**Visit to the repair department of an underground mine**

The fitters carry pumps, valves and gearboxes by hand where no crane or truck gets in. They want a hoist that is worn: a passive lower-body exoskeleton, whose unpowered legs take the load to the ground, with a powered lift. The wearer keeps it balanced.

**What it must do**
- Lift 60 kg, normally by two slings with 30 kg on each, but sometimes with both slings in one eye.
- Take loads whose lifting points are 400 mm above the floor and raise those points to 1,100 mm, within 8 s.
- Run on 24 V and draw no more than 265 W in steady lifting. One charge must cover 100 lifts and lowerings.
- Hold the load if the wearer lets go of the control or the power fails. It needs an emergency stop, and must refuse a clear overload.

**Who wears it**
- Hip joints 900 to 1,050 mm above the floor, knees 510 to 600 mm, and boots up to 100 mm wide.
- Several people share a unit, so it must be adjustable without spare parts.
- Without a load, the wearer must be able to squat to 80 degrees at the hip and 100 at the knee.
- With the legs straight down, it must pass a 700 mm doorway.

**Limits**
- Mass 22 kg, ready to use.
- Dry, dusty workings, 0 to 40 °C.
- Five years at 100 lifts a day, 250 days a year, each load carried about ten steps. A yearly inspection is accepted.

**Business**
- 40 units a year. It is a premium product: safety and service come before price, but tooling must suit that number.
- We are a small machine builder with general machining, sheet metal, welding and assembly. Outside firms offer casting, forging, moulding, extrusion, printing, tube work, heat treatment, coating, sewing and electronics.

---

## Where 60 kg goes

The load pulls with 60 × 9.81 = 589 N. With an estimated 11.6 kg of back unit, 703 N passes through one hip frame at each step. Three other cases count:

- **One hook catches everything:** 589 N on one arm.
- **Both slings in one eye at 1,100 mm:** the smallest setting has its rope outlets about 250 mm above that eye and 233 mm each side of the middle. Each tip is pulled inward with 294 × 233/250 = 274 N, and each rope carries 402 N.
- **Tipping:** the ropes hang about 210 mm ahead of the hips, so 589 × 0.21 = 124 N m pulls the trunk forward, less what the back's own weight returns. The wearer holds the rest.

## Four layout choices

| Taken | Alternative | Why it loses |
|---|---|---|
| Two arms over the shoulders | One arm | At the same outlet, 589 N × 0.233 m = 137 N m would roll the wearer sideways |
| Rope sliding in a lined tube | Wheels at the bends | They would save about 10 N m at the drum, but put three housed wheels on each arm, two near the head and all in the dust |
| Drum that travels along its axis | Fixed drum | The rope uses 39 mm of groove but has 25 mm of free run to its sheave, so it would slew by up to 38° |
| Two tubes from spine to each hip | One tube | 703 N × 0.227 m = 160 N m would twist it in its clamp; two tubes 80 mm apart take that as a pair of 2 kN forces |

## Arms that bend and twist

Each arm is 30 × 2 mm steel tube, reaching 450 mm ahead of its upright. Bending is 294 × 0.45 = 132 N m. On a section modulus of 1,155 mm³ that is 115 MPa, or 229 MPa if one hook takes everything. S355 yields at 355 MPa, so it stands both.

Slings in a V twist the upright with 274 × 0.45 = 123 N m. A 3 mm lug, welded round the tube, takes that to the top plate by friction. Four M6 screws at 12 N m give about 10 kN each, so the grip is 0.15 × 40 kN × 31 mm = 186 N m. The arm's forward pull, 87 mm off the screws' middle, adds 132/0.293 × 0.087 = 39 N m or more. That leaves little to spare: the grip has to be proved with the spread of preload and friction, or the lug dowelled.

## What the winch must give

The drum has a 60 mm pitch diameter and winds both ropes in one layer, in a two-start groove. They leave on opposite sides, so equal pulls cancel. Two rods turn the drum while a fixed lead screw moves it 6.35 mm a turn, keeping the ropes level with their sheaves.

- **Load alone:** 589 N × 0.03 m = 17.7 N m.
- **Friction:** with the back upright, the rope slides round 90 + 108 + 40 + 32 = 270°. A friction of 0.10 multiplies the pull by 1.6, to 28 N m; 0.15 makes it 36. Small losses bring these to about 30 and 38 N m.
- **Available:** 0.45 N m × 125 × 0.72 = 40 N m rated, and 46 at the 12 A limit. The gearbox is listed for 44, so its maker must allow that peak or the limit must come down.
- **Speed:** 4,200/125 = 33.6 rpm, or 0.106 m/s.
- **Brake:** 0.5 × 125 = 62 N m, 3.5 times the load's torque.

## Legs that fold but carry when straight

The knee axis lies 12 mm behind the leg's line, so 703 N holds it straight with 8 N m. Hip and knee are forks round tongues, each on two 6002 bearings. Below the hip come a side swing and a twist, and at the foot an ankle hinge and a roll. Lined bushes serve these slower axes without grease.

A 600 N gas spring passes close to the hip axis when the wearer stands. At 90° its lever arm is 70 mm, and it pushes the trunk up with 42 N m. It then has 31 mm of stroke left.

Thigh and shank tubes slide by 80 and 130 mm, and the back by 80. Screws clamp all three. The foot block stands on the floor beside the boot, so the load bypasses the foot.

## Forty a year: materials and processes

| Pieces | Material | Process | What it asks of the shape |
|---|---|---|---|
| Forks, tongues, swing blocks | 7075-T6 | Milled, anodised | Fork bearing seats bored in one set-up |
| Spine, pelvis block, tube caps | 7075-T6 | Milled | Cutter radii in pockets |
| Drum, hubs | 7075-T6 | Turned, then milled or drilled | Hub bore and journal in one chucking |
| Leg tubes; sliders | 6061-T6 | Sawn box section; milled | Slots open for the clamps |
| Housing plates; covers | 6061-T6; 5052-H32 | Milled; laser cut and folded | Straight folds |
| Booms, hip frames | S355 | Bent tube, cut pieces, welded | Straights between bends |
| Stirrups | 42CrMo4 | Laser cut, folded, hardened | Tapped while soft |
| Joint shafts, swing pins | 42CrMo4 | Turned, hardened, ground | One ground diameter each |
| Sheaves, rope guides | 6061-T6 | Turned, anodised | Round |
| Guards, cuffs, shroud, box shells | PA12 | Powder printed | No mould to pay for |
| Harness | Fabric, foam | Cut, sewn | Flat blanks |

Gearmotor, brake, encoder, battery, bearings, bushes, gas springs, rope, liners and buckles are bought.

## Stopping without the processor

The stop button and both final limit switches are in series. Any of them cuts the motor's contactor and drops the brake. Each direction button works through its own limit switch and also feeds the brake, so letting go holds the load. The overload cut-out does need the processor: a strain gauge on each upright ends a lift at 33 kg on its hook.

Leads run behind the uprights and under their foam sleeves. None crosses a leg joint.

## Assembly and service

1. Weld and coat the hip frames and booms, then clamp the frames to the pelvis block.
2. Build the legs from the hip down.
3. Build the winch between its plates, then close the side plates, top plate and spine round it.
4. Clamp the back to the pelvis block, bolt on the booms, thread the ropes, plug in the leads and set the limits.
5. Fit covers and harness, calibrate the gauges and proof-load.

The rear cover and a door in the drum's shroud bare the rope for inspection or renewal, with the booms in place.

## Check against the brief

| Target | Verdict |
|---|---|
| 60 kg on two slings | To be tested: the winch lifts it at a rope friction of 0.15 but stalls near 0.19, and the wearer must hold most of the 124 N m that tips the trunk forward, since the springs give almost nothing when standing. Balance is the wearer's task, so ten steps with 60 kg, under a safety line, must first show that it can be held. Spring levers set off dead centre are no way out: they would push each lifted leg back with up to 42 N m |
| Both slings in one eye | To be tested, as on two slings, and only with a spreader bar: the winch then lifts it up to a friction of 0.15. Without the bar, near 1,100 mm on the smallest setting, the arm tubes hold, but the grip of their lugs is unproved, and the winch needs about 43 N m even at 0.10, above the rated 40, and stalls near 0.11. So each unit comes with a 466 mm bar of the booms' tube, which keeps the hooks apart and holds the eye at its middle, within the 145 mm of spare height. The load bends it at 589 × 466/4/1,155 = 59 MPa, and its own 1 kg or so brings the winch from 38 to about 39 N m |
| 400 to 1,100 mm | Met: the hook bottoms at 367 mm on the longest settings and tops at about 1,245 mm on the shortest, where slings may take up 145 mm of height |
| 8 s | Met at 24 V: 700/106 = 6.6 s. A low pack slows the motor, so the voltage at which lifting ends has to be worked out |
| 24 V, 265 W | To be tested on two slings up to a friction of 0.15, with nothing to spare: at 38 N m and 24 V, 10 A for the motor and 1 A for controls make about 264 W. Both slings in one eye without the bar would take about 295 W near the top, and a freshly charged pack, at 29 V, about 320 W. So the processor slows the motor, to 265 W in all; its setting must still come down by its measuring error. On the fresh pack that leaves the motor 236 W, or 23.6 V at 10 A, for about 104 mm/s; 8 s asks only 88 mm/s |
| 100 lifts and lowerings | To be tested: the winch takes 200 × 6.6 s × 264 W = 97 Wh of 168, but standby over the shift is not counted, nor the pack's loss at 0 °C: both must fit in the 54 Wh left above its last tenth |
| Hold, stop, overload | Hold and stop are met by the circuit, and by a brake of 62 N m against the load's 17.7; the overload cut-out rests on gauges and processor, and is to be tested on each unit |
| Wearers | Met for heights and boots: hips 887 to 1,097 mm, knees 502 to 632, boots to 110. Lengths change by loosening screws, without spare parts. The pelvis frame's width is fixed, so its fit is to be tested |
| Squat | Missed with the heels down: hip and knee give 90° and 120°, but an upright trunk already uses up the ankle's 20°, so the wearer must raise the heels to lean forward. The ankle needs more forward travel; how much has to be worked out |
| 700 mm doorway | Met: 532 mm over the gas springs |
| Dust, 0 to 40 °C | To be tested: the bushes run dry, but the covers have no seals, and the ball bearings are listed without any and need them. No electrical part is listed for firedamp or explosive dust, so the mine must say whether either occurs |
| Tooling for 40 a year | Met: jigs and forms, but no moulds; the price is not costed |
| 22 kg | Missed: about 25.5 kg, of which the back is 11.6, and 1 kg or so more with the spreader bar. Both arm tubes together weigh less than the excess, and the knee latches will add to it: will the buyer accept a heavier unit? |
| Five years | To be tested: 125,000 lifts against an estimated 0.3 million V lifts at the boom lug's weld; 0.6 million loaded steps a leg against an estimated 1.7 million at the hip frame's weld; the twist pivot's life is not worked out, nor that of rope, liners and pack, which faces 250 × 5 = 1,250 charges; these three need renewal dates |

Other trade-offs remain:

- With a bent knee the load rests on the wearer's own leg, so loads are lowered by the winch and not by squatting. A stumble could bring the wearer down, so each knee needs a latch that holds it while its foot bears a hoisted load, and leaves it free to squat without one. How it senses that load, and how it locks, has to be worked out.
- The hooks do not reach the floor: they stop about 80 mm above it on the shortest settings and 367 mm on the longest.
- On a loaded step, with one foot off the ground, the leg can lean on its side stop. That puts an estimated 120 N m into the twist pivot. At 12 mm it would bear 120,000/170 = 710 MPa, which a 12.9 screw stands once, but hardly at every step. So it is 16 mm, for 120,000/402 = 299 MPa; its life under repeated steps must still be tested. Swing block and hip fork are wide enough for its 24 mm head, and the thigh slider is 30 mm thick all along its seat.
- The welds at boom lug and hip frame belong in the yearly inspection.

## A loaded wearer can still fall

The knee latches, the ankle's longer travel and the spreader bar are not yet in the model that follows. All three hold up its release, as do the ten loaded steps, the twist pivot's life, the buyer's answer on mass and every other point left open above. No unit is used without its spreader bar and power limit.

design.py (build123d, millimetres) builds the pieces and their assembly, and ends with product, the parts list, where each made piece names the folder of its shop programs. Its other words: bodies: what moves as one, the first standing still; joins: how the copies of a body hold; joints: a tree, each at 0 in the pose drawn; stops: copies that meet at the end of a range; loops: pins that close a linkage; couples: gears, screws, belts and cables; followers: pushed along until they touch; cables: drawn only; order: each copy with the way it comes from, and how far; show: about six seconds of the product at work; stands: false if it is held, hung or bolted down; bends: pressed aside as the other moves; carries: the load of its use; yearly: how many are made in a year; spec: the ratings, loads, sizes and flows of such a product; drives: what moves each axis; tools: tool points with their payload; balances: it walks, flies, swims or balances. Part 1 of 4:

FILE: design.py
"""ExoHeaver wearable hoist: two passive legs, a sprung pelvis, and a back with a 60 kg winch and two booms."""
import math
from collections import defaultdict
from contextlib import contextmanager

from build123d import *


LEFT, RIGHT = 1, -1
X, Y, Z = Vector(1, 0, 0), Vector(0, 1, 0), Vector(0, 0, 1)
UP, DOWN = (Align.CENTER, Align.CENTER, Align.MIN), (Align.CENTER, Align.CENTER, Align.MAX)
CUT = Mode.SUBTRACT

# Stance, degrees
PELVIS_LEAN, PELVIS_ROLL, BACK_LEAN = 4, -1, 4
STANCE = {RIGHT: {"hip": 4, "swing": 10.5, "twist": 0, "knee": 3}, LEFT: {"hip": -7.5, "swing": 4, "twist": 9, "knee": 3}}
RANGE = {"hip": (-15, 90), "swing": (-10, 25), "twist": (-15, 15), "knee": (0, 120), "ankle": (-20, 20), "roll": (-16, 25)}
THIGH_TRAVEL, SHANK_TRAVEL, BACK_TRAVEL = 80, 130, 80
HOOK_DROP, ROPE_RANGE = 95, (-70, 1100)

# ISO coarse threads, and M10 x 1: pitch, tap drill, clearance hole
PITCH = {2: 0.4, 3: 0.5, 4: 0.7, 5: 0.8, 6: 1, 8: 1.25, 10: 1}
TAP_DRILL = {2: 1.6, 3: 2.5, 4: 3.3, 5: 4.2, 6: 5, 8: 6.8, 10: 9}
CLEAR = {3: 3.4, 4: 4.5, 5: 5.5, 6: 6.6, 8: 9}
SCREWS = {  # screws, pivots and studs in metal are set with medium threadlocker; those of the length clamps have a nylon patch
    "ISO7380": {"Disc screw": (4, 12), "Long disc screw": (4, 16), "Small screw": (3, 8), "Short screw": (5, 10), "Tube screw": (5, 12),
                "Pad screw": (6, 16), "Beam screw": (6, 12), "Flange screw": (6, 14), "Belt screw": (6, 30), "Cover screw": (4, 8),
                "Panel screw": (4, 10), "Black cover screw": (4, 8), "Lug screw": (6, 12), "Foot screw": (5, 35),
                "Strap screw": (5, 6), "Yoke screw": (4, 30), "Board screw": (3, 16), "Cuff screw": (5, 20)},
    "ISO4762": {"Guard screw": (4, 12), "Tube cap screw": (5, 30), "Gearbox screw": (5, 14), "Brake screw": (3, 40),
                "Spine clamp screw": (8, 30), "Switch screw": (2, 12)},
    "ISO10642": {"Top screw": (4, 16), "Spine screw": (4, 25), "Frame screw": (5, 16), "Tenon screw": (6, 30)},
}
BLACK_SCREWS = ("Panel screw", "Black cover screw", "Lug screw", "Frame screw")
WASHERS = {"Vest washer": (4.3, 12, 1), "Strap washer": (5.3, 15, 1), "Belt washer": (6.4, 18, 1.6), "Spine washer": (8.4, 24, 2)}  # ISO 7093
LEAD_IN, MILL_R, STOP_PLAY = 0.4, 5.5, 0.2
PRESS, N7, RUNNING = 0.03, 0.02, 0.04  # how far pin holes, shaft seats and running pins lie under size
JOURNAL_FIT, SEAT_FIT = 0.005, 0.012  # over size: k5 grips a bearing's inner ring, and its outer ring slides in H7
END_PLAY = 0.1  # how far cap spigots end short of the outer rings

# Leg lengths
HIP_Y, SWING_DROP, TWIST_DROP, THIGH, SHANK = 225, 76, 50, 259, 426
KNEE_SETBACK, LINK_LENGTH, LINK_INSET, ROLL_HEIGHT = 12, 52, 20.5, 24

# Leg tubes, and what slides in them with 0.2 a side
TUBE_W, TUBE_T, TUBE_WALL = 50, 25, 2
PLUG_W, PLUG_T, SLIDER_WEB = 45.6, 20.6, 3
THIGH_HEAD, SHANK_HEAD, HEAD_T = 22, 42, 30
THIGH_PAD, SHANK_PAD, PAD_PITCH, SLIDER_TAIL = 106, 252, 24, 26  # the pads' middles, from the tubes' tops
PAD_SIZE, WINDOW_W, PAD_SPOT = (34, 42, 6), 36, (11.5, 2)
HEAD_ROUND, SIGHT_HOLE = 3, 150  # on the shank slider
SLIDER_RIM, SLIDER_RIB = 3.5, 14

# Disc hinge of hip and knee
DISC, FORK_T, FORK_GAP, FORK_FLOOR, BLADE_T = 62, 36, 15, 37, 12
CAP_D, CAP_T, CAP_CIRCLE, CAP_SCREWS, CAP_RECESS = 54, 4, 43, 10, 26
JOINT_BEARING, BOSS_D, BOSS_T = (15, 32, 9, 20.4), 20, 14  # 6002: bore, outside, width, inner ring
STOP_PIN, STOP_RADIUS, SHAFT_HEAD, SHAFT_BORE = 6, 24, (18, 1.5), 8
PLUG_WINDOW, PLUG_BEVEL, SEAM_RELIEF = (30, 28), 2, (8, 0.8)
GROOVE_DEPTH, NECK_GROOVE, FORK_GROOVE = 0.8, 3, (-49, -47)
PLUG_FROM, PLUG_TO, PLUG_ROWS, PLUG_SCREW = 34, 95, (43, 85), 14
NECK_FROM, NECK_TO, TENON, TENON_T, TENON_FIT, TENON_SCREW = 46, 62, 30, 12, 11.9, (13, 19)
GUARD_T, GUARD_SCREW_Z = 44, -16
GUARD = [(3, 32), (15, 36), (32, 46), (56, 32), (65, 6), (54, -20), (28, -35), (-23, -34), (-23, -28), (3, -28)]
GUARD_HOLE, GUARD_HOLE_AT = 2.5, (-19, -31)  # in each of its tails
THIGH_TUBE = THIGH - THIGH_HEAD - PLUG_FROM
CHEEK_Y = (FORK_T + FORK_GAP) / 4

# Side swing and thigh twist
LUG_IN, LUG_OUT, SWING_ROOF, BLOCK_W, BLOCK_TOP, BLOCK_FOOT = 19, 27, 19, 35.8, 17, 9
SWING_PIN, SWING_CAP_D, SWING_CAP_T, SWING_CIRCLE = 12, 34, 3, 25
FOOT_HOLE, FOOT_HOLE_X = (4, 3), 9  # two blind holes in the swing block's outer face
TWIST_SHOULDER, TWIST_SUNK, TWIST_PIN_X, BUFFER, BUFFER_SPAN = 30, 20, 18, (8, 7, 5), 25
SMALL_PIN, SMALL_PIN_L, SMALL_PIN_OUT = 5, 16, 5
TWIST_PIVOT, PIVOT, ROLL_PIVOT, BUSH_WALL, PIVOT_SOCKET = 16, 10, 8, 1, 25  # ISO 7379 shoulders in ISO 3547 bushes
TWIST_THREAD, TWIST_PITCH, THIGH_SOLID = 12, 1.75, 40  # tapped through into the slider's hollow
SWING_SEAT, TWIST_SEAT, PIVOT_SEAT, ROLL_SEAT = (d + 2 * BUSH_WALL for d in (SWING_PIN, TWIST_PIVOT, PIVOT, ROLL_PIVOT))

# Ankle and foot
ANKLE_BLOCK, ANKLE_SCREW, ANKLE_STOP = 72, (17, 27), 20
LINK_W, LINK_T, ROLL_FLOOR = 28, 13.8, 11  # behind the shank tube
LINK_NOSE, LINK_TOE, STOP_TIP, LINK_TAIL = (16, 19), (3, 11), 3, 8  # the roll stops' faces, from and to their levers about the axis
PIVOT_FLANGE, LINK_RELIEF, LINK_STEP = 18, 5, 14.5  # round the inner bush, the link is cut back to pass the instep strap
ANKLE_SHOULDER, ANKLE_SUNK, ANKLE_HOLE, STOP_DEPTH, ROLL_SHOULDER, ROLL_SOCKET = 25, 6.4, 10.5, 5, 40, 14
FOOT_L, FOOT_GAP, FOOT_REACH, FOOT_SCREW, FOOT_SPOT, TREAD_T = 60, 30.2, 26, (21, -9), (10, 5), 3
FOOT_WALL, FOOT_WALL_TOP, WALL_SCREW = 9, 4, (5, -1)  # these screws hold the block up when it overhangs the ground
STIRRUP_T, STIRRUP_R, STIRRUP_W, SHOE_W, EAR_H, EAR_SCREW = 3, 6, 64, 110, 55, (19, 45)  # under the shoe
EAR_WINDOW_W, EAR_WINDOW_Z = 22, (30, 50)
SHANK_TUBE = SHANK - NECK_TO - SHANK_HEAD + ANKLE_BLOCK / 2

# Thigh cuff
CUFF_R, CUFF_T, CUFF_H, CUFF_PLATE, CUFF_ARC, CUFF_BRIDGE, CUFF_TAB = 72, 6, 66, 10, (-45, 135), (20, 31), -68
TAB_SLOT, TAB_SLOT_W, TAB_SCREW, TAB_SEAM = (-53, -29), 4, (-39, 20), -46
CUFF_BOSS, CUFF_SEAT, CUFF_MOUTH = 13, 8.5, 44
CUFF_CENTRE = CUFF_R + CUFF_PLATE - CUFF_T

# Pelvis
BEAM_END, LEVER, LEVER_T = 252, 72, 3
BEAM_CORNER = 4  # EN 10219 cold-formed section, with its seam in the middle of a wide wall
BEAM_TOP = KNEE_SETBACK + TUBE_W / 2
POST_D, POST_SHANK, POST_HOLE, POST_RISE = 14, 12, 12.2, 11
PELVIS_D, PELVIS_RAKE, PELVIS_X, PELVIS_START = 25, 28, -240, 20
PELVIS_TUBES = {"Upper": (179, 90), "Lower": (99, 66)}  # height on the block, bend radius
PELVIS_WALL, TUBE_PIN_HOLE = {"Upper": 4, "Lower": 2}, 6.1  # a step with 60 kg gives 68 MPa at the upper tube's foot
BEAM_SEAT, BEAM_SEAT_T, ROOT_GAP = (120, 215), 6, 0.5  # a flat bar let into the beam under both tubes
BLOCK_Y, BLOCK_Z, BLOCK_LIP, BLOCK_RELIEF, CLAMP_GAP = 68, (76, 202), 7, 12, 1
TUBE_CAP, TUBE_CAP_EAR, TUBE_CAP_Y, TUBE_CAP_SCREW = (20, 36, 46), 14, 46, 17.5
SLIDE_SCREW = (30, 139)
SPRING_L, SPRING_STROKE, SPRING_BODY, SPRING_RISE, SPRING_END = 325, 120, 162, 11, 20
SPRING_D, SPRING_CRIMP, SPRING_CRIMP_R = 18, 24, 2  # a groove is rolled into the tube behind its seal
SPRING_FITTED = 300  # at dead centre; 25 of the stroke stay spare there, and 31 with the hip fully bent
SPRING_STUD = (6, 9)  # tube and rod come screwed into their sockets
SPRING_POST = (-round(math.sqrt((SPRING_FITTED - LEVER) ** 2 - POST_RISE ** 2), 1), POST_RISE)
SPRING_SEAT = FORK_T / 2 + LEVER_T

# Back housing: X is measured from the winch axis, Z from the hip axis
WINCH_X, DEEP, WAIST, WING, SHEET, BACK_T, PLATE_T = -310.5, 37, 80, 135, 1.5, 1, 8
BOTTOM, SLOPE_FROM, SLOPE_TO, TOP = 155, 289, 346, 528
SHELF_Z, SHELF_T, SHELF_SCREW_Z, EDGE_X = 348, 12, 352, 27
COVER_ROWS, BACK_ROWS, SPINE_ROWS, BACK_TOP_Y = (175, 290, 400, 488), (175, 445), (230, 240, 340), 60
SPINE_T, SPINE_Y, SPINE_Z, SPINE_SKIN, SPINE_RIM = 14, 55, (48, 208, 226, 358), 6, 3
SPINE_WINDOW_Y, SPINE_WINDOW_Z, SPINE_WINDOW_R = 60, (272, 332), 12
SIDE_WINDOWS, SIDE_WINDOW_W, TOP_SKIN = ((297, 341), (362, 416), (478, 510)), 42, 2
INNER, WING_IN, TOP_SCREW_Z, BLOCK_REAR = WAIST - PLATE_T, WING - SHEET, TOP - PLATE_T / 2, WINCH_X + DEEP + BACK_T + SPINE_T
LAMP, LAMP_AT, LAMP_PITCH = (36, 106, 12), (-2, 434), 70
STOP_AT, SWITCH_AT, GROMMET_AT = (0, 0.42), (-19, 0.7), (-14, 0.15)  # X, and the part of the way up the slope

# Winch: both ropes lie in one layer, in a two-start groove. The drum slides on two driving rods, and a fixed lead screw of the groove's
# lead moves it along, so that the ropes always leave it level with their sheaves. Heights are measured from that level
DRUM_Z, ROPE, DRUM_PITCH, LEAD, WHOLE_TURNS = 235, 3, 60, 6.35, 8  # 2.5 turns stay on with the hook at its lowest
GROOVE_ROOT, ROPE_GROOVE = 1.25, 0.8  # its flanks are at 45 degrees
DRUM_D = DRUM_PITCH - ROPE + 2 * ROPE_GROOVE
DRUM_ENDS, DRUM_WEB, DRUM_BORE, DRUM_CONE = (-61, 9), (-33, -13), 49, 50
WINCH_FACES, WINCH_T, WINCH_WINDOW, WINCH_SCREW_X = {-1: -65, 1: 47.5}, 12, (27, 46.5, 58.5), 18
DRUM_BEARING, FOOT_BEARING, BEARING_RELIEF = (25, 37, 7, 28.8), (17, 26, 5, 19.9), (22, 6)  # 6805 and 6803
PLATE_POCKET, PLATE_BOSS, PLATE_SKIN = ((64, 58), (48, 70)), 34, 4  # a cross under the bearing plate
WAVE_WASHER, END_FLOAT, WAVE_SQUEEZE = (31, 36.6, 0.5), 1.6, 0.2  # the upper bearing floats under it
ROD, ROD_L, ROD_R, ROD_TOP = 10, 100, 16.5, 42
ROD_D = ROD - RUNNING  # pressed in, ISO 3547 bushes close to between 9.99 and 10.06
HUB_D, HUB_W, HUB_FACES, HUB_BORE = 48, 30, {-1: (-46, -63), 1: (26, 46.5)}, 10.5
LEAD_SCREW, LEAD_SCREW_L, SCREW_FLATS, SCREW_SLOT = 9.525, 95, 7, (16, 2)  # 3/8-8 Acme, two starts
NUT_D, NUT_FLANGE, NUT_SCREW, NUT_THREAD = 14, (30, 4), 11, 6
GEAR_D, GEAR_L, GEAR_PILOT, GEAR_CIRCLE, GEAR_SHAFT, RATIO = 60, 76, 32, 50, 14, 125
MOTOR_D, MOTOR_L, BRAKE_D, BRAKE_L, BRAKE_CIRCLE, ENCODER_L = 57, 110, 46, 25, 40, 10
KEY_W, KEY_TO = 5, 9.3  # DIN 6885 keyway for a 14 mm shaft
ANCHOR_HOLE, ANCHOR_MOUTH, ROPE_STOP, GEAR_SPOT = 3.5, 6, (9, 5.5), (9.5, 5.4)
SHEAVE_D, SHEAVE_RIM, SHEAVE_W, GROOVE_W, SHEAVE_AT = 32, 36, 10, 5, (16, 50)
AXLE, AXLE_L, CLEVIS_BACK, ROPE_HOLE = 8, 25, 3, 5  # an ISO 7379 shoulder
CLEVIS_H, CLEVIS_GAP, CLEVIS_R, CLEVIS_POST, CLEVIS_SCREW = 26, 11, 9, -13, (20, 9)
SHROUD_GAP, SHROUD_WALL, SHROUD_SCREW, SHROUD_FOOT = 0.5, 2, (29, 34), 3
SHROUD_BORE = DRUM_PITCH + ROPE + 2 * SHROUD_GAP
SHROUD_D = SHROUD_BORE + 2 * SHROUD_WALL
ROPE_TUNNEL, KEEPER_X, SWITCH_NOTCH, SWITCH_NOTCH_H = 4.2, (-7, 24), (-11, 17.5), 7
DOOR_X, DOOR_Z, DOOR_GAP, DOOR_EAR, DOOR_SCREW_Y, JAMB_T, INSERT = -21, (-57, -8), 0.3, (3, 75, 10), 33, 8, (4, 4)
ROLLER_D, ROLLER_W, ROLLER_PIN, ROLLER_CHEEK, ROLLER_SQUEEZE, ROLLER_AHEAD = 13, 6, (2, 12), (10, 7), 0.5, 6  # degrees ahead of the rope's exit
SWITCH_CASE, SWITCH_FOOT, SWITCH_PITCH, SWITCH_TABS, SWITCH_TAB_L = (19.8, 10.2, 6.4), 2.9, 9.5, (-8, 0.8, 8), 6.4
SWITCH_HINGE, SWITCH_LIFT, SWITCH_SWING, SWITCH_ROLLER = (-8.6, 7.6), 12.5, 10.5, (16, 3.4)
# Each switch is set along a slot, where 1 mm is 11 mm of rope: a limit to the end of the ropes' range, a final limit 17 beyond it
LIMIT_Y, LIMIT_PLAY, LIMIT_SET = 40.9, 4, {"limit": (0, 3.5), "final limit": (180, 5)}  # the side of the drum, and the place in the slot
SWITCH_SLOT, SWITCH_WELL, SWITCH_LAND, SWITCH_NUT = 2.2, 5.4, 3, (17, 6, 2)
ROPE_LEAVES = math.degrees(math.asin((DRUM_PITCH + SHEAVE_D) / 2 / math.hypot(*SHEAVE_AT)) - math.atan2(*SHEAVE_AT))
ROPE_SPAN = math.sqrt(math.hypot(*SHEAVE_AT) ** 2 - ((DRUM_PITCH + SHEAVE_D) / 2) ** 2)  # from drum to sheave
WOUND_TURNS = WHOLE_TURNS + (ROPE_LEAVES + 90) / 360

# Electrics
BATTERY, BATTERY_R, BATTERY_Y, BATTERY_SEAT = (70, 40, 150), 3, 102, 3  # 2 x 7 cells 18650 lie above a 20 mm bay for board and sockets
STRAP_X, STRAP_SCREW_Z, XT30, XT30_DEPTH = 15, 515.5, (10.2, 5.2, 14), 5  # XT30: the charging plug
XT60, XT60_DEPTH, XT60_PITCH, XT60_Z = (15.5, 8.1, 20), 7, 7.2, 368  # the battery's plug
BOARD, BOARD_R, BOARD_Z, BOARD_HOLES, BOARD_RISE = (64, 116, 1.6), 2, 422, (54, 104), 8
EC2, EC2_DEPTH, EC2_PITCH, MOTOR_SOCKET, MOTOR_SOCKET_Z = (12.6, 6.3, 16), 6, 6, (18, 8, 11), 25  # the motor's plug
MODULE_PITCH, MODULE_Z = 40, 445
DRIVER, CONTACTOR, FUSE = (32, 50, 26), (30, 28, 30), (30, 22, 20)
SOCKETS = {"supply": (-26, 40), "contactor": (-26, 29), "brake": (-26, 18), "left lamp": (-26, 7), "right lamp": (-26, -4),
           "switch": (-26, -38), "stop": (-10, -52), "bridge": (0, 52), "encoder": (26, 39), "final limits": (26, 25), "top limit": (26, 12),
           "bottom limit": (26, -1), "left boom": (26, -17), "right boom": (26, -38)}  # JST headers on the controller

# Booms
BOOM_D, BOOM_WALL, BOOM_Y, BOOM_SPLAY, ROOT_R, BOOM_RISE = 30, 2, 190, 5.5, 75, 586
BOOM_LEGS = [(105, 108), 239, (70, 40), 100]  # bends as (radius, angle), and straights
FLANGE, FLANGE_T, FLANGE_SCREW, BOOM_HOLE = 50, 5, 17, 30.3
LUG_T, LUG_SCREW_X, LUG_ROWS = 3, 28, (90, 116)
LUG_EYE = 31.5  # wider across the boom's root bend, which it must pass, and which bending leaves oval
LUG_EDGE, LUG_WINDOW, LUG_WINDOW_TIP, LUG_WINDOW_R = DEEP - LUG_SCREW_X, (86, 164), 13, 10
SLEEVE_D, SLEEVE_FROM, CLAMP_AT, CLAMP_W, CLAMP_TOP, CLAMP_SCREW = 44, 533, 228, 20, 29, 21
LINER_D, LINER_BORE, LINER_SEAT, LINER_THREAD, LINER_R, LINER_FUNNEL = 10, 5, 10.4, 12, 40, (14, 3)
GUIDE_L, GUIDE_RIM, GUIDE_BORE, GUIDE_BOSS, GUIDE_THREAD = 15, 3, 6, (16, 26), 14
GUIDE_D = BOOM_D - 2 * BOOM_WALL - 0.3
LINER_OFF = (BOOM_D - LINER_D) / 2 - BOOM_WALL - 0.1  # from the boom's middle to the inside of its bends
HOOK_L, HOOK_WIRE, HOOK_WIDE, HOOK_EYE, HOOK_GATE, KNOT, EYE_R = 60, 6, 30, 9, (10, 36), 20, 7
LEAD_D, BOOM_LEAD_D, LEAD_BOW = 3, 4, {LEFT: 12, RIGHT: 0}  # a lead runs down behind each upright
LEAD_RISE, LEAD_SLIT, TIE_ANGLES = 17.2, (4.5, 15), (10, 85)  # under the sleeve and round the root bend
LEAD_PAST_LUG, SLEEVE_NOTCH = SLEEVE_D / 2 + BOOM_LEAD_D, 28
GAUGE_AT, GAUGE_L, GAUGE_W = 30, 16, 4.6  # behind each upright, inside the sleeve
LAMP_BOX, CONTROL_BOX, BOX_BASE = (-48, 34, 32, 27), (-20, 62, 34, 54), 4  # from, to, width, height
BUTTONS = [(16, 24), (40, 24)]  # up and down, under the left thumb
SEAM, CAP_SEAM, SIDE_SEAM = (0.8, 0.5), 8, 36
GUIDE_FLARE, CLAMP_EAR, BOX_WALL, WORK_LAMP_Z, PILOT, LARGE_PILOT, BOX_HOLES = 15, 8, 2, 20, 2.3, 3.4, (3.2, 9)

# Rows of screws in the side plates
FLANGE_ROWS = (DRUM_Z - FLANGE_SCREW, DRUM_Z + FLANGE_SCREW)
WINCH_ROWS = [DRUM_Z + face + end * WINCH_T / 2 for end, face in WINCH_FACES.items()]
CLEVIS_ROWS = (DRUM_Z - CLEVIS_SCREW[1], DRUM_Z + CLEVIS_SCREW[1])
BOARD_ROWS = (BOARD_Z - BOARD_HOLES[1] / 2, BOARD_Z + BOARD_HOLES[1] / 2)
MODULE_ROWS = (MODULE_Z - MODULE_PITCH / 2, MODULE_Z + MODULE_PITCH / 2)
BATTERY_TOP = SHELF_Z + SHELF_T - BATTERY_SEAT + BATTERY[2]

# Harness: each band is straights and (inner radius, angle) bends, from its middle outward
CLOTH, WEBBING, PADDING = 4, 2, 5
BUCKLES = {50: (57, 10, 56), 30: (36, 8, 40)}  # width, height, and the distance between the two bars
BAR_R, BAR_SLOPE, LOCK_BAR, STRAP_END, SLIDER_BARS = 2, 40, (7.5, 11.5), 12, 12  # webbing turns round a bar, and a lock bar pinches its tail
LONG_TAIL, TAIL, SEWN_TAIL = 110, 60, 20  # what a strap can be let out by, and the end of a fixed tab
BELT_Y, BELT_BACK, BELT_W, BELT_STRAP_W = 190, -200, 70, 50
BELT_LEGS, BELT_PAD_TURN = [85, (105, 90), 75, (130, 90), 32], 80
SEAT_BACK, SEAT_Z, SEAT_W, SEAT_LEGS, PAD_RIVET = -178, -108, 38, [87, (80, 62), 44, (100, 28), 34], (-31, -138)
RIB_Z, RIB_TOP, RIB_BACK_TOP, RIB_DEPTH, BAND_Z, BAND_W, VEST_SCREW_Y = 204, 410, 520, 280, (258, 344), 30, 32
RIB_Y, RIB_REAR_R, RIB_FRONT_R, OPENING_TURN, OPENING = 145, 95, 60, 35, BUCKLES[BAND_W][2] + 2 * STRAP_END
REAR_LEGS = [RIB_Y - RIB_REAR_R, (RIB_REAR_R, 90), RIB_DEPTH - RIB_REAR_R - RIB_FRONT_R - OPENING * math.cos(math.radians(OPENING_TURN)),
             (RIB_FRONT_R, OPENING_TURN), STRAP_END]
FRONT_LEGS = [RIB_Y - RIB_FRONT_R - OPENING * math.sin(math.radians(OPENING_TURN)), (RIB_FRONT_R, 90 - OPENING_TURN), STRAP_END]
YOKE_Z, YOKE_W, NECK_W, BACK_PAD_T = 365, 240, 124, SPINE_T + WEBBING - CLOTH
SHOULDER_LEGS = [170, (70, 90), 60, (110, 55), 90, (90, 35), 65]
YOKE_LEGS = [*SHOULDER_LEGS[:4], STRAP_END]
BIB_LEGS = [*SHOULDER_LEGS[:4:-1], SHOULDER_LEGS[4] - OPENING + STRAP_END]
RIVET_POST = 3.6
BELT_WELL, VEST_WELL, CUSHION_Z = 19, 14, (215, 540)  # screw heads lie deep in the padding
NECK_R, NECK_MARGIN, BIB_TAPER = 45, 8, (55, 60)
SHOE_STRAPS = {"Heel strap": (30, 30, -62), "Instep strap": (30, 38, 40)}  # straight length, width, lean
BELT_Z = KNEE_SETBACK + PLUG_SCREW
BELT_SPACER = HIP_Y - TUBE_T / 2 - BELT_Y - PADDING - WEBBING
THIGH_STRAPS = {"Front thigh strap": (CUFF_R, -30, 225), "Rear thigh strap": (CUFF_R + WEBBING, 145, 390)}  # radius, from, to
BELT_SPIGOT, SPACER_D, BELT_HOLE, CLOTH_HOLE = 10, 8, 9.7, 7.8  # screws through cloth are tightened on metal sleeves, which the cloth grips
SPACERS = {"Vest spacer": (4.3, SPACER_D, WEBBING + CLOTH), "Yoke spacer": (4.3, SPACER_D, BACK_PAD_T + CLOTH), "Strap spacer": (5.3, SPACER_D, WEBBING)}


# ---------------------------------------------------------------- features

def pm(size):
    return -size, size


def on(way, *points):
    """Places on a face whose outward normal is way."""
    return [Plane(Vector(p), z_dir=way).location for p in points]


def ring(circle, count, start=90):
    turns = [math.radians(start + 360 * k / count) for k in range(count)]
    return [(circle / 2 * math.cos(t), circle / 2 * math.sin(t)) for t in turns]


def tangent(point, radius, hand):
    """Where a line from point touches a circle about the origin."""
    turn = math.atan2(point[1], point[0]) + hand * math.acos(radius / math.hypot(*point))
    return radius * math.cos(turn), radius * math.sin(turn)


def outline(*points, mode=Mode.ADD):
    area = sum(a[0] * b[1] - a[1] * b[0] for a, b in zip(points, points[1:] + points[:1]))
    Polygon(*(points if area > 0 else points[::-1]), align=None, mode=mode)


def panel(us, vs, radius=0, mode=Mode.ADD):
    with Locations((sum(us) / 2, sum(vs) / 2)):
        if radius:
            RectangleRounded(abs(us[1] - us[0]), abs(vs[1] - vs[0]), radius, mode=mode)
        else:
            Rectangle(abs(us[1] - us[0]), abs(vs[1] - vs[0]), mode=mode)


def arc_slot(radius, angles, width, mode=Mode.ADD):
    first, last = angles
    SlotArc(Edge.make_three_point_arc(*[ring(2 * radius, 1, angle)[0] for angle in (first, (first + last) / 2, last)]), width, mode=mode)


def corners(sketch, *points):
    return [sketch.vertices().sort_by_distance((*p, 0))[0] for p in points]


def block(xs, ys, zs, mode=Mode.ADD):
    with Locations((sum(xs) / 2, sum(ys) / 2, sum(zs) / 2)):
        Box(*(abs(b - a) for a, b in (xs, ys, zs)), mode=mode)


def drill(places, d, depth, lead=0):
    with Locations(*places):
        Cylinder(d / 2, depth, align=DOWN, mode=CUT)
        if lead:
            Cone(d / 2, d / 2 + lead, lead, align=DOWN, mode=CUT)


def tap(places, d, depth):
    """A blind thread; the tap drill goes three pitches deeper."""
    drill(places, d, depth)
    drill(places, TAP_DRILL[d], depth + 3 * PITCH[d])


def countersink(places, d, depth):
    drill(places, CLEAR[d], depth, lead=(2.24 * d - CLEAR[d]) / 2)


def turned(*profile):
    """A profile of (diameter, z) corners, revolved about Z."""
    with BuildPart() as piece:
        with BuildSketch(Plane.XZ):
            outline(*[(d / 2, z) for d, z in profile])
        revolve(axis=Axis.Z)
    return piece.part


def sleeve(bore, d, low, high):
    return turned((bore, low), (d, low), (d, high), (bore, high))


def pin(d, low, high, lead=LEAD_IN):
    return turned((0, low), (d - 2 * lead, low), (d, low + lead), (d, high - lead), (d - 2 * lead, high), (0, high))


def mirrored(piece):
    with BuildPart() as other:
        add(piece)
        mirror(about=Plane.XZ, mode=Mode.REPLACE)
    return other.part


def follow(legs, thickness=0):
    """The place reached along a strip that starts along X on z = 0 and bends toward +Z."""
    at = Location()
    for leg in legs:
        if isinstance(leg, tuple):
            centre = leg[0] + thickness if leg[1] > 0 else -leg[0]
            at = at * Pos(0, 0, centre) * Rot(0, -leg[1], 0) * Pos(0, 0, -centre)
        else:
            at = at * Pos(leg, 0, 0)
    return at


def trace(legs, thickness=0, rise=0):
    """The lines and arcs of a strip, rise above its underside."""
    edges = []
    for k, leg in enumerate(legs):
        bend = isinstance(leg, tuple)
        stations = [legs[:k], legs[:k] + [(leg[0], leg[1] / 2)], legs[:k + 1]] if bend else [legs[:k], legs[:k + 1]]
        points = [(follow(s, thickness) * Pos(0, 0, rise)).position for s in stations]
        edges.append(Edge.make_three_point_arc(*points) if bend else Edge.make_line(*points))
    return edges


def strip(legs, thickness, width, both=True):
    """A bent strip; both: it runs the same way on each side of its middle."""
    under, over = trace(legs, thickness), trace(legs, thickness, thickness)
    ends = [Edge.make_line(under[0] @ 0, over[0] @ 0), Edge.make_line(under[-1] @ 1, over[-1] @ 1)]
    with BuildPart() as piece:
        extrude(Face(Wire(under + over + ends)), amount=width / 2, both=True)
        if both:
            mirror(about=Plane.YZ)
    return piece.part


def outside(legs, thickness):
    """The legs of a band that lies on the outside of another."""
    return [(leg[0] + thickness, leg[1]) if isinstance(leg, tuple) else leg for leg in legs]


def pipe(path, d, bore):
    with BuildPart() as piece:
        with BuildSketch(Plane(path[0] @ 0, z_dir=path[0] % 0)):
            Circle(d / 2)
            Circle(bore / 2, mode=CUT)
        sweep(path=Wire(path))
    return piece.part


# ---------------------------------------------------------------- disc hinges

def plug_holes(side, y, rows=PLUG_ROWS, across=pm(PLUG_SCREW)):
    return on(Y * side, *[(KNEE_SETBACK + x, side * y, z) for z in rows for x in across])


def cap_holes(side, y):
    return on(Y * side, *[(x, side * y, z) for x, z in ring(CAP_CIRCLE, CAP_SCREWS)])


def swing_cap_holes(end, x):
    return on(X * end, *[(end * x, y, z - SWING_DROP) for y, z in ring(SWING_CIRCLE, 6)])


def tongue(thread, limits):
    rear, front = KNEE_SETBACK - PLUG_W / 2, KNEE_SETBACK + PLUG_W / 2
    with BuildPart() as piece:
        with BuildSketch(Plane.XZ) as blade:
            Circle(DISC / 2)
            outline((rear, 0), tangent((front, 20), DISC / 2, -1), (front, 20), (front, PLUG_TO), (rear, PLUG_TO))
            fillet(corners(blade, (rear, DISC / 2)), MILL_R)
            arc_slot(STOP_RADIUS, (limits[0] - limits[1], 0), STOP_PIN + STOP_PLAY, CUT)  # the stop pin's travel
        extrude(amount=BLADE_T / 2, both=True)
        block((rear, front), pm(PLUG_T / 2), (PLUG_FROM, PLUG_TO))
        chamfer(piece.edges().filter_by(Axis.Y).group_by(Axis.Z)[-1], 1)
        with BuildSketch(Plane.XZ):
            with Locations((KNEE_SETBACK, sum(PLUG_ROWS) / 2)):
                RectangleRounded(*PLUG_WINDOW, 8)
        extrude(amount=PLUG_T, both=True, mode=CUT)
        Cylinder(BOSS_D / 2, BOSS_T, rotation=(90, 0, 0))  # bears on the inner rings
        for side in pm(1):
            drill(on(Y * side, (0, side * BOSS_T / 2, 0)), JOINT_BEARING[0] - N7, BOSS_T, LEAD_IN)
        drill(plug_holes(1, PLUG_T / 2), thread, PLUG_T)
    return piece.part


def make_hip_tongue():
    """Its plug clears the round corners and the weld seam inside the steel beam."""
    with BuildPart() as piece:
        add(tongue(6, RANGE["hip"]))
        with BuildSketch(Plane((KNEE_SETBACK, 0, PLUG_FROM))):
            with GridLocations(PLUG_W, PLUG_T, 2, 2):
                RegularPolygon(PLUG_BEVEL, 4)
            with GridLocations(0, PLUG_T, 1, 2):
                Rectangle(SEAM_RELIEF[0], 2 * SEAM_RELIEF[1])
        extrude(amount=PLUG_TO - PLUG_FROM, mode=CUT)
    return piece.part


def make_knee_tongue():
    return tongue(5, RANGE["knee"])


def fork_features():
    """The slot, bearing seats, cap threads and stop pin hole that both forks have."""
    with BuildSketch(Plane.YZ) as slot:
        panel(pm(FORK_GAP / 2), (-FORK_FLOOR, DISC), MILL_R)
    extrude(slot.sketch, amount=DISC, both=True, mode=CUT)
    for side in pm(1):
        drill(on(Y * side, (0, side * FORK_T / 2, 0)), JOINT_BEARING[1] + SEAT_FIT, FORK_T / 2, LEAD_IN)
        drill(cap_holes(side, FORK_T / 2), 4, FORK_T / 2)
    drill(on(Y, (STOP_RADIUS, FORK_T / 2, 0)), STOP_PIN - PRESS, FORK_T, LEAD_IN)


def make_hip_fork():
    with BuildPart() as fork:
        with BuildSketch(Plane.XZ):
            Circle(DISC / 2)
            panel(pm(LUG_OUT), (-SWING_DROP, 0))
            with Locations(*[(x, -31) for x in pm(LUG_OUT + 1)]):  # the waist
                SlotOverall(28, 16, rotation=90, mode=CUT)
        extrude(amount=FORK_T / 2, both=True)
        with Locations((0, 0, -SWING_DROP)):
            Cylinder(FORK_T / 2, 2 * LUG_OUT, rotation=(0, 90, 0))
        block(pm(LUG_IN), pm(FORK_T), (SWING_ROOF - SWING_DROP, -2 * SWING_DROP), CUT)
        for side in pm(1):
            block(pm(DISC), (side * (FORK_T / 2 - GROOVE_DEPTH), side * FORK_T), FORK_GROOVE, CUT)
        fork_features()
        for end in pm(1):
            drill(on(X * end, (end * LUG_OUT, 0, -SWING_DROP)), SWING_PIN, LUG_OUT, LEAD_IN)
            drill(swing_cap_holes(end, LUG_OUT), 3, LUG_OUT)
    return fork.part


def guard_holes(x):
    return on(X, *[(x, y, GUARD_SCREW_Z) for y in pm(CHEEK_Y)])


def make_knee_fork():
    rear, front, end = KNEE_SETBACK - PLUG_W / 2, KNEE_SETBACK + PLUG_W / 2, 0.5 - NECK_TO - TENON
    with BuildPart() as fork:
        with BuildSketch(Plane.XZ) as cheek:
            Circle(DISC / 2)
            outline((rear, 0), (rear, end), (front, end), (front, -8), tangent((front, -8), DISC / 2, 1))
            fillet(corners(cheek, (rear, -DISC / 2)), 8)
        extrude(amount=FORK_T / 2, both=True)
        for side in pm(1):
            block(pm(DISC), (side * TUBE_T / 2, side * FORK_T), (-NECK_FROM, end), CUT)
            block(pm(DISC), (side * TENON_FIT / 2, side * FORK_T), (-NECK_TO, end), CUT)  # tenon
            for top in (-NECK_FROM, NECK_GROOVE - NECK_TO):
                block(pm(DISC), (side * (TUBE_T / 2 - GROOVE_DEPTH), side * FORK_T), (top - NECK_GROOVE, top), CUT)
        fork_features()
        drill(on(Y, *[(KNEE_SETBACK + x, TENON_T / 2, -NECK_TO - TENON_SCREW[1]) for x in pm(TENON_SCREW[0])]), CLEAR[6], TENON_T)
        tap(guard_holes(front), 4, 8)
    return fork.part


def make_joint_shaft():
    """Its head stops on the first bearing, and that on the tongue; it is pressed out again from the plain end."""
    journal, seat, (head, thick) = JOINT_BEARING[0] + JOURNAL_FIT, BOSS_T / 2 + JOINT_BEARING[2], SHAFT_HEAD
    return turned((SHAFT_BORE, -seat - 0.5), (journal - 1, -seat - 0.5), (journal, -seat), (journal, seat), (head, seat), (head, seat + thick), (SHAFT_BORE, seat + thick))


def disc_cap(spigot):
    """The spigot pilots in the bearing's seat and keeps its outer ring in."""
    pilot = JOINT_BEARING[1] - 0.1
    with BuildPart() as cap:
        add(turned((0, CAP_T), (CAP_D - 1.6, CAP_T), (CAP_D, CAP_T - 0.8), (CAP_D, 0), (pilot, 0), (pilot, LEAD_IN - spigot), (pilot - 2 * LEAD_IN, -spigot), (CAP_RECESS, -spigot), (CAP_RECESS, 0), (0, 0)))
        drill(on(Z, *[(x, y, CAP_T) for x, y in ring(CAP_CIRCLE, CAP_SCREWS)]), CLEAR[4], CAP_T)
    return cap.part


def make_knee_cap():
    return disc_cap((FORK_T - BOSS_T) / 2 - JOINT_BEARING[2] - END_PLAY)


def make_hip_cap():
    return disc_cap((FORK_T - BOSS_T) / 2 - JOINT_BEARING[2] - END_PLAY + LEVER_T)


def make_spring_lever():
    hub, tip = CAP_D / 2 + 1, 9
    turn = math.acos((hub - tip) / LEVER)
    c, s = math.cos(turn), math.sin(turn)
    with BuildPart() as lever:
        with BuildSketch():
            Circle(hub)
            outline((hub * c, hub * s), (hub * c, -hub * s), (LEVER + tip * c, -tip * s), (LEVER + tip * c, tip * s))
            with Locations((LEVER, 0)):
                Circle(tip)
                Circle(CLEAR[6] / 2, mode=CUT)
            Circle(JOINT_BEARING[1] / 2 + 0.15, mode=CUT)
            with Locations(*ring(CAP_CIRCLE, CAP_SCREWS)):
                Circle(CLEAR[4] / 2, mode=CUT)
        extrude(amount=LEVER_T)
    return lever.part


def make_lever_spacer():
    with BuildPart() as spacer:
        add(pin(12, *pm(FORK_T / 2)))
        Hole(TAP_DRILL[6] / 2)
        for end in pm(1):
            drill(on(Z * end, (0, 0, end * FORK_T / 2)), 6, 12)
    return spacer.part


def make_knee_guard():
    front, nose = KNEE_SETBACK + PLUG_W / 2, max(x for x, _ in GUARD)
    with BuildPart() as guard:
        with BuildSketch(Plane.XZ) as profile:
            outline(*GUARD)
            fillet(corners(profile, *GUARD[2:7]), 8)
            Circle(CAP_D / 2 + 0.6, mode=CUT)
            with Locations(GUARD_HOLE_AT):
                Circle(GUARD_HOLE / 2, mode=CUT)
        extrude(amount=GUARD_T / 2, both=True)
        with BuildSketch():  # the facets of the nose
            outline((-DISC, -GUARD_T), (24, -GUARD_T), (nose + 1, -6), (nose + 1, 6), (24, GUARD_T), (-DISC, GUARD_T))
        extrude(amount=DISC, both=True, mode=Mode.INTERSECT)
        block((-DISC, front), pm(FORK_T / 2 + 0.3), pm(DISC), CUT)
        block((0, front + 4), pm(FORK_T / 2 + 0.3), (0, DISC), CUT)  # room for the thigh tube
        block((0, front + 12), pm(FORK_GAP / 2), (-20, 28), CUT)
        drill(guard_holes(nose), CLEAR[4], nose - front)
        drill(guard_holes(nose), 7.6, nose - front - 5)
    return guard.part


# ---------------------------------------------------------------- side swing and twist

def stop_faces(half, reach, flat, limits):
    """The end of a rocking block: two slopes, which lie flat on a face reach from the axis at the ends of its range."""
    points = []
    for limit in limits:
        s, c = math.sin(math.radians(limit)), math.cos(math.radians(limit))
        pair = [(math.copysign(half, limit), (reach - half * abs(s)) / c), ((reach - flat * c) / s, flat)]
        points += pair if limit < 0 else pair[::-1]
    return points


def make_swing_block():
    half, low = BLOCK_W / 2, 1 - TWIST_DROP
    with BuildPart() as piece:
        with BuildSketch(Plane.YZ):
            outline((half, low), (-half, low), *stop_faces(half, SWING_ROOF, BLOCK_TOP, RANGE["swing"]))
        extrude(amount=half, both=True)
        block(pm(LUG_OUT), pm(half), (low, low + BLOCK_FOOT))
        for end in pm(1):
            drill(on(X * end, (end * half, 0, 0)), SWING_SEAT, half, LEAD_IN)
        drill(on(Z, (0, 0, BLOCK_TOP)), PIVOT_SOCKET, BLOCK_TOP + TWIST_DROP - TWIST_SHOULDER + 1.1)  # socket of the twist pivot
        drill(on(-Z, (0, 0, low)), TWIST_SEAT, TWIST_SHOULDER, LEAD_IN)
        with BuildSketch(Plane.XY.offset(low)):
            arc_slot(TWIST_PIN_X, RANGE["twist"], SMALL_PIN + STOP_PLAY)
            with Locations((-TWIST_PIN_X, 0)):
                RectangleRounded(BUFFER[0], BUFFER_SPAN, 3)
        extrude(amount=BUFFER[2], mode=CUT)
        drill(on(Y, *[(x, half, low + BLOCK_FOOT / 2) for x in pm(FOOT_HOLE_X)]), *FOOT_HOLE)
    return piece.part


def make_swing_pin():
    with BuildPart() as piece:
        add(pin(SWING_PIN - RUNNING, *pm(LUG_OUT)))
        for end in pm(1):
            tap(on(Z * end, (0, 0, end * LUG_OUT)), 5, 9)
    return piece.part


def make_swing_cap():
    with BuildPart() as cap:
        add(turned((CLEAR[5], 0), (SWING_CAP_D, 0), (SWING_CAP_D, SWING_CAP_T - 0.8), (SWING_CAP_D - 1.6, SWING_CAP_T), (CLEAR[5], SWING_CAP_T)))
        drill(on(Z, *[(x, y, SWING_CAP_T) for x, y in ring(SWING_CIRCLE, 6, 0)]), CLEAR[3], SWING_CAP_T)
    return cap.part


def make_twist_buffer():
    with BuildPart() as buffer:
        with BuildSketch():
            RectangleRounded(BUFFER[0], BUFFER[1], 3)
        extrude(amount=BUFFER[2])
    return buffer.part


# ---------------------------------------------------------------- leg tubes and sliders: +Y is outboard

def pad_holes(y, z):
    return on(Y, *[(0, y, z + dz) for dz in pm(PAD_PITCH / 2)])


def ankle_holes(y, z=0):
    return on(Y, *[(x, y, z + dz) for dz in pm(ANKLE_SCREW[1]) for x in pm(ANKLE_SCREW[0])])


def box_tube(x, low, high, corner=TUBE_WALL):
    with BuildPart() as tube:
        with BuildSketch(Plane.XY.offset(low)):
            for wall, mode in ((0, Mode.ADD), (TUBE_WALL, CUT)):
                panel([x + half for half in pm(TUBE_W / 2 - wall)], pm(TUBE_T / 2 - wall), corner - wall, mode)
        extrude(amount=high - low)
    return tube.part


def leg_tube(length, pad, travel):
    with BuildPart() as tube:
        add(box_tube(0, -length, 0))
        with BuildSketch(Plane.XZ):  # the clamp screws' slot, whose upper end is the stop
            with Locations((0, travel / 2 - pad - 4.3)):
                SlotCenterToCenter(travel + PAD_PITCH + 8, CLEAR[6], rotation=90)
        extrude(amount=-TUBE_T, mode=CUT)
        with BuildSketch(Plane.XZ):  # the window in the inner wall
            panel(pm(WINDOW_W / 2), (-pad - 14, -25), 6)
        extrude(amount=TUBE_T, mode=CUT)
    return tube.part


def make_thigh_tube():
    knee = Pos(-KNEE_SETBACK, 0, THIGH_HEAD - THIGH)
    with BuildPart() as tube:
        add(leg_tube(THIGH_TUBE, THIGH_PAD, THIGH_TRAVEL))
        drill([knee * at for at in plug_holes(1, TUBE_T / 2) + plug_holes(-1, TUBE_T / 2, PLUG_ROWS[1:])], CLEAR[5], TUBE_WALL)
    return tube.part


def make_shank_tube():
    ankle = ANKLE_BLOCK / 2 - SHANK_TUBE
    with BuildPart() as tube:
        add(leg_tube(SHANK_TUBE, SHANK_PAD, SHANK_TRAVEL))
        drill(ankle_holes(TUBE_T / 2, ankle), CLEAR[5], TUBE_WALL)
        drill(on(-Y, (0, -TUBE_T / 2, ankle)), ANKLE_HOLE, TUBE_WALL)
        drill(on(-Y, (0, -TUBE_T / 2, ankle - ANKLE_STOP)), CLEAR[5], TUBE_WALL)
    return tube.part


def slider(head, pad, solid):
    with BuildPart() as piece:
        block(pm(PLUG_W / 2), pm(PLUG_T / 2), (-head - pad - SLIDER_TAIL, 0))
        chamfer(piece.edges().filter_by(Axis.Y).group_by(Axis.Z)[0], 1)
        block(pm(PLUG_W / 2), pm(HEAD_T / 2), (-head, 0))
        with BuildSketch(Plane.XZ.offset(PLUG_T / 2)):  # hollowed from the inner side
            panel(pm(PLUG_W / 2 - SLIDER_RIM), (-head - pad + 22, -solid), 8)
            for side in pm(1):
                panel((side * SLIDER_RIB / 2, side * (PLUG_W / 2 - SLIDER_RIM)), (SLIDER_RIM - head - pad - SLIDER_TAIL, -head - pad + 19), MILL_R)
        extrude(amount=SLIDER_WEB - PLUG_T, mode=CUT)
        drill(pad_holes(PLUG_T / 2, -head - pad), 6, PLUG_T)
    return piece.part


def make_thigh_slider():
    with BuildPart() as piece:
        add(slider(THIGH_HEAD, THIGH_PAD, THIGH_SOLID))
        drill(on(Z, (0, 0, 0)), TWIST_PIVOT, TWIST_SUNK, LEAD_IN)  # the pivot's shoulder takes the bending here, and spares its thread
        drill(on(Z, (0, 0, 0)), TWIST_THREAD, THIGH_SOLID)
        drill(on(Z, *[(x, 0, 0) for x in pm(TWIST_PIN_X)]), SMALL_PIN - PRESS, SMALL_PIN_L - SMALL_PIN_OUT, LEAD_IN)
    return piece.part


def tenon_holes(y):
    return on(Y, *[(x, y, -TENON_SCREW[1]) for x in pm(TENON_SCREW[0])])


def make_shank_slider():
    with BuildPart() as piece:
        add(slider(SHANK_HEAD, SHANK_PAD, SHANK_HEAD + 12))
        uprights = piece.edges().filter_by(Axis.Z).group_by(Axis.Y)
        fillet(uprights[0] + uprights[-1], HEAD_ROUND)
        drill(on(Y, (0, PLUG_T / 2, -SHANK_HEAD - SIGHT_HOLE)), CLEAR[6], PLUG_T)
        with BuildSketch(Plane.YZ):  # mortise
            panel(pm(TENON_T / 2), (0.5 - TENON - MILL_R, TENON), MILL_R)
        extrude(amount=PLUG_W, both=True, mode=CUT)
        drill(tenon_holes(HEAD_T / 2), 6, HEAD_T)
        countersink(tenon_holes(HEAD_T / 2), 6, HEAD_T / 2)
    return piece.part

def make_clamp_pad():
    with BuildPart() as pad:
        with BuildSketch(Plane.XZ):
            RectangleRounded(*PAD_SIZE[:2], 6)
        extrude(amount=-PAD_SIZE[2])
        chamfer(pad.faces().sort_by(Axis.Y)[-1].edges(), 1)
        drill(pad_holes(PAD_SIZE[2], 0), CLEAR[6], PAD_SIZE[2])
        drill(pad_holes(PAD_SIZE[2], 0), *PAD_SPOT)
    return pad.part


def sector(centre, inner, outer, angles, mode=Mode.ADD):
    """Part of a ring; angles run from -Y toward +X."""
    def at(radius, angle):
        return radius * math.sin(math.radians(angle)), centre - radius * math.cos(math.radians(angle))
    first, last = angles
    arcs = [Edge.make_three_point_arc(at(r, first), at(r, (first + last) / 2), at(r, last)) for r in (inner, outer)]
    face = Face(Wire(arcs + [Edge.make_line(at(inner, a), at(outer, a)) for a in angles]))
    add(face if face.normal_at().Z > 0 else -face, mode=mode)


def cuff_holes(y):
    return on(Y, *[(x, y, 0) for x in pm(PLUG_SCREW)])


def bridge_holes():
    x, y = ring(2 * CUFF_R - CUFF_T, 1, sum(CUFF_BRIDGE) / 2 - 90)[0]
    return on(Z, (x, CUFF_CENTRE + y, CUFF_H / 2)) + on(-Z, (x, CUFF_CENTRE + y, -CUFF_H / 2))


def tab_holes():
    return on(-Y, *[(TAB_SCREW[0], 0, z) for z in pm(TAB_SCREW[1])])


def make_thigh_cuff():
    """Its back lies on the tube at y = 0. The straps run between two lips, and hang on the screws' bosses."""
    with BuildPart() as cuff:
        with BuildSketch():
            sector(CUFF_CENTRE, CUFF_R - CUFF_T, CUFF_R + 2, CUFF_ARC)
            sector(CUFF_CENTRE, CUFF_R, CUFF_R + 8, CUFF_BRIDGE)
            panel((CUFF_TAB, TUBE_W / 2 + 5), (0, CUFF_PLATE))
        extrude(amount=CUFF_H / 2, both=True)
        fillet(cuff.edges().filter_by(Axis.Y).group_by(Axis.X)[0], 6)
        with BuildSketch():
            sector(CUFF_CENTRE, CUFF_R, CUFF_R + 4.5, (CUFF_ARC[0] - 1, CUFF_ARC[1] + 1))
            panel(pm(CUFF_MOUTH / 2), (0, 3.5))
        extrude(amount=BELT_STRAP_W / 2 + 1, both=True, mode=CUT)
        with Locations(*cuff_holes(0)):
            Cylinder(CUFF_BOSS / 2, CUFF_SEAT, align=UP)
        block(TAB_SLOT, (0, CUFF_PLATE), pm(TAB_SLOT_W / 2), CUT)
        block((TAB_SEAM, TAB_SEAM + SEAM[0]), (0, SEAM[1]), pm(CUFF_H), CUT)
        drill(tab_holes(), LARGE_PILOT, CUFF_PLATE)
        drill(cuff_holes(2 * CUFF_PLATE), CLEAR[5], 2 * CUFF_PLATE)
        drill(cuff_holes(2 * CUFF_PLATE), 10.2, 2 * CUFF_PLATE - CUFF_SEAT)
        drill(bridge_holes(), PILOT, 14)
    return cuff.part


def thigh_strap_legs(name):
    radius, first, last = THIGH_STRAPS[name]
    return [(radius, (last - first) / 2)]


def thigh_strap_place(name):
    """The strap's middle, on the cuff."""
    radius, first, last = THIGH_STRAPS[name]
    return Pos(0, CUFF_CENTRE, 0) * Rot(0, 0, (first + last) / 2) * Plane((0, -radius - WEBBING, 0), x_dir=X, z_dir=Y).location


def thigh_strap(name):
    radius = THIGH_STRAPS[name][0]
    centre = thigh_strap_place(name).inverse() * Pos(0, CUFF_CENTRE, 0)
    with BuildPart() as strap:
        add(strip(thigh_strap_legs(name), WEBBING, BELT_STRAP_W))
        for turn in pm(math.degrees(math.asin(PLUG_SCREW / (radius + WEBBING / 2)))):
            drill([centre * Rot(0, 0, turn) * on(Y, (0, 1 - radius, 0))[0]], CUFF_BOSS + 0.5, 2 * WEBBING)
    return strap.part


def make_front_thigh_strap():
    """Loop-faced webbing."""
    return thigh_strap("Front thigh strap")


def make_rear_thigh_strap():
    """Hook-faced webbing, which closes over the front strap."""
    return thigh_strap("Rear thigh strap")


# ---------------------------------------------------------------- ankle and foot: +Y is outboard

def make_ankle_block():
    with BuildPart() as piece:
        Box(PLUG_W, PLUG_T, ANKLE_BLOCK)
        chamfer(piece.edges().filter_by(Axis.Y), 1)
        with BuildSketch(Plane.XZ):  # its waist
            with GridLocations(PLUG_W, 0, 2, 1):
                RectangleRounded(PLUG_W / 2, ANKLE_BLOCK / 2, 6)
        extrude(amount=PLUG_T, both=True, mode=CUT)
        drill(ankle_holes(PLUG_T / 2), 5, PLUG_T)
        drill(on(-Y, (0, -PLUG_T / 2, 0)), 8, PLUG_T)
        drill(on(-Y, (0, -PLUG_T / 2, 0)), PIVOT, ANKLE_SUNK, LEAD_IN)  # seat of the pivot's shoulder
        drill(on(-Y, (0, -PLUG_T / 2, -ANKLE_STOP)), SMALL_PIN - PRESS, SMALL_PIN_L - SMALL_PIN_OUT - TUBE_T + TUBE_WALL + PLUG_T, LEAD_IN)
    return piece.part


def roll_stop(side, touch, levers, limit):
    """A spur on the link's inner (-1) or outer (1) side. At limit, it lies flat on that face of the foot block whose nearest point to the axis is touch."""
    turn = math.degrees(math.atan2(touch[1], touch[0])) - limit
    heel, tip = (Vector(ROLL_FLOOR, lever).rotate(Axis.Z, turn) - Y * LINK_LENGTH for lever in levers)
    return [(heel.X, heel.Y), (tip.X, tip.Y), (tip.X, tip.Y + STOP_TIP), (side * LINK_T / 2, tip.Y + STOP_TIP + abs(tip.X) - LINK_T / 2)]


def make_ankle_link():
    """Its nose lands on the foot block's shoulder when the leg is swung right out over a flat sole, and its toe on the block's floor the other way."""
    half = LINK_T / 2
    toe = roll_stop(1, (0, -ROLL_FLOOR), LINK_TOE, RANGE["roll"][0])
    nose = roll_stop(-1, tangent((-FOOT_REACH, FOOT_WALL_TOP), ROLL_FLOOR, -1), LINK_NOSE, RANGE["roll"][1])
    throat = (-half, nose[0][1])
    with BuildPart() as link:
        with BuildSketch(Plane.YZ) as profile:
            outline(*toe, (half, 0), (-half, 0), *nose[::-1], throat, (-half, -LINK_LENGTH - LINK_TAIL))
            fillet(corners(profile, toe[-1], nose[-1], throat), MILL_R)
        extrude(amount=LINK_W / 2, both=True)
        Cylinder(LINK_W / 2, LINK_T, rotation=(90, 0, 0))
        with BuildSketch(Plane.XZ.offset(half)):
            panel(pm(LINK_W), (-LINK_STEP, LINK_W))
            Circle(PIVOT_FLANGE / 2, mode=CUT)
        extrude(amount=-LINK_RELIEF, mode=CUT)
        with BuildSketch(Plane.XZ.offset(-LINK_T / 2)):  # the stop pin's travel
            arc_slot(ANKLE_STOP, [limit - 90 for limit in RANGE["ankle"]], SMALL_PIN + STOP_PLAY)
        extrude(amount=STOP_DEPTH, mode=CUT)
        for end in pm(1):
            drill(on(Y * end, (0, end * LINK_T / 2, 0)), PIVOT_SEAT, LINK_T, LEAD_IN)
            drill(on(X * end, (end * LINK_W / 2, 0, -LINK_LENGTH)), ROLL_SEAT, LINK_W, LEAD_IN)
    return link.part


def foot_holes(y, row=FOOT_SCREW):
    return on(Y, *[(x, y, row[1]) for x in pm(row[0])])


def make_foot_block():
    sole, shoulder = TREAD_T - ROLL_HEIGHT, (-FOOT_REACH, FOOT_WALL_TOP)
    with BuildPart() as piece:
        with BuildSketch(Plane.YZ):
            Circle(ROLL_FLOOR)
            outline((ROLL_FLOOR, 0), (ROLL_FLOOR, sole), (-FOOT_REACH, sole), shoulder, tangent(shoulder, ROLL_FLOOR, -1))
        extrude(amount=FOOT_L / 2, both=True)
        with BuildSketch(Plane.XY.offset(-ROLL_FLOOR)):
            panel(pm(FOOT_GAP / 2), (FOOT_WALL - FOOT_REACH, FOOT_L), MILL_R)
        extrude(amount=FOOT_L, mode=CUT)
        head = on(X, (FOOT_L / 2, 0, 0))
        drill(head, 6, FOOT_L)
        drill(head, ROLL_PIVOT, FOOT_L / 2)  # ISO 7379 shoulder 8 x 40
        drill(head, ROLL_SOCKET, (FOOT_L + FOOT_GAP) / 2 - ROLL_SHOULDER + 0.2)
        drill(foot_holes(ROLL_FLOOR) + foot_holes(FOOT_WALL - FOOT_REACH, WALL_SCREW), CLEAR[5], FOOT_L)
        drill(foot_holes(ROLL_FLOOR), *FOOT_SPOT)
    return piece.part


def stirrup_legs():
    return [SHOE_W / 2 - STIRRUP_R, (STIRRUP_R, 90), EAR_H - STIRRUP_R - STIRRUP_T]


def ear_holes(end, out=0):
    return on(X * end, *[(end * (SHOE_W / 2 + STIRRUP_T + out), y, EAR_SCREW[1]) for y in pm(EAR_SCREW[0])])


def stirrup_holes():
    low = [(SHOE_W / 2 + STIRRUP_T, y, ROLL_HEIGHT - TREAD_T + z) for half, z in (FOOT_SCREW, WALL_SCREW) for y in pm(half)]
    return ear_holes(-1) + ear_holes(1) + on(X, *low)


def make_stirrup():
    """X runs across the shoe, toward the foot block. Tempered to 34 HRC, its sole bears 86 N m; a block that overhangs a kerb asks 28 to 45."""
    with BuildPart() as stirrup:
        add(strip(stirrup_legs(), STIRRUP_T, STIRRUP_W))
        fillet(stirrup.edges().filter_by(Axis.X).group_by(Axis.Z)[-1], 12)
        with BuildSketch(Plane.YZ):
            panel(pm(EAR_WINDOW_W / 2), EAR_WINDOW_Z, 6)
        extrude(amount=SHOE_W, both=True, mode=CUT)
        drill(stirrup_holes(), 5, STIRRUP_T)  # tapped; the screws end flush with the inside
    return stirrup.part


def make_tread():
    with BuildPart() as tread:
        with BuildSketch():
            panel(pm(FOOT_L / 2), (-FOOT_REACH - SHOE_W, ROLL_FLOOR), 4)
        extrude(amount=TREAD_T)
    return tread.part


def shoe_strap_legs(reach, width):
    return [(SHOE_W / 2 + STIRRUP_T, 90), reach + width / 2]


def make_heel_strap():
    """A bow with a round end and a screw hole at each side."""
    reach, width, _ = SHOE_STRAPS["Heel strap"]
    legs = shoe_strap_legs(reach, width)
    with BuildPart() as strap:
        add(strip(legs, WEBBING, width))
        fillet(strap.edges().filter_by(Axis.X).group_by(Axis.Z)[-1], width / 2 - 1)
        drill(on(X, (SHOE_W, 0, legs[0][0] + WEBBING + reach)), CLOTH_HOLE, 2 * SHOE_W)
    return strap.part


def instep_legs():
    """From the screwed end over the shoe to the clip's bar."""
    (radius, _), side = shoe_strap_legs(*SHOE_STRAPS["Instep strap"][:2])
    return [side, (radius, 180), STRAP_END]


def make_instep_strap():
    width = SHOE_STRAPS["Instep strap"][1]
    with BuildPart() as strap:
        add(strip(strap_legs("Instep strap"), WEBBING, width, both=False))
        fillet(strap.edges().filter_by(Axis.Z).group_by(Axis.X)[0], width / 2 - 1)
        drill(on(-Z, (width / 2, 0, 0)), CLOTH_HOLE, WEBBING)
    return strap.part


# ---------------------------------------------------------------- pelvis

def make_hip_beam():
    """Stands along Z like a leg tube, about the hip axis."""
    with BuildPart() as beam:
        add(box_tube(KNEE_SETBACK, PLUG_FROM, BEAM_END, BEAM_CORNER))
        drill(plug_holes(1, TUBE_T / 2), CLEAR[6], TUBE_T)
        drill(on(Y, (SPRING_POST[1], TUBE_T / 2, -SPRING_POST[0])), POST_HOLE, TUBE_T)
        block((BEAM_TOP - BEAM_SEAT_T, BEAM_TOP), pm(TUBE_T), BEAM_SEAT, CUT)
    return beam.part
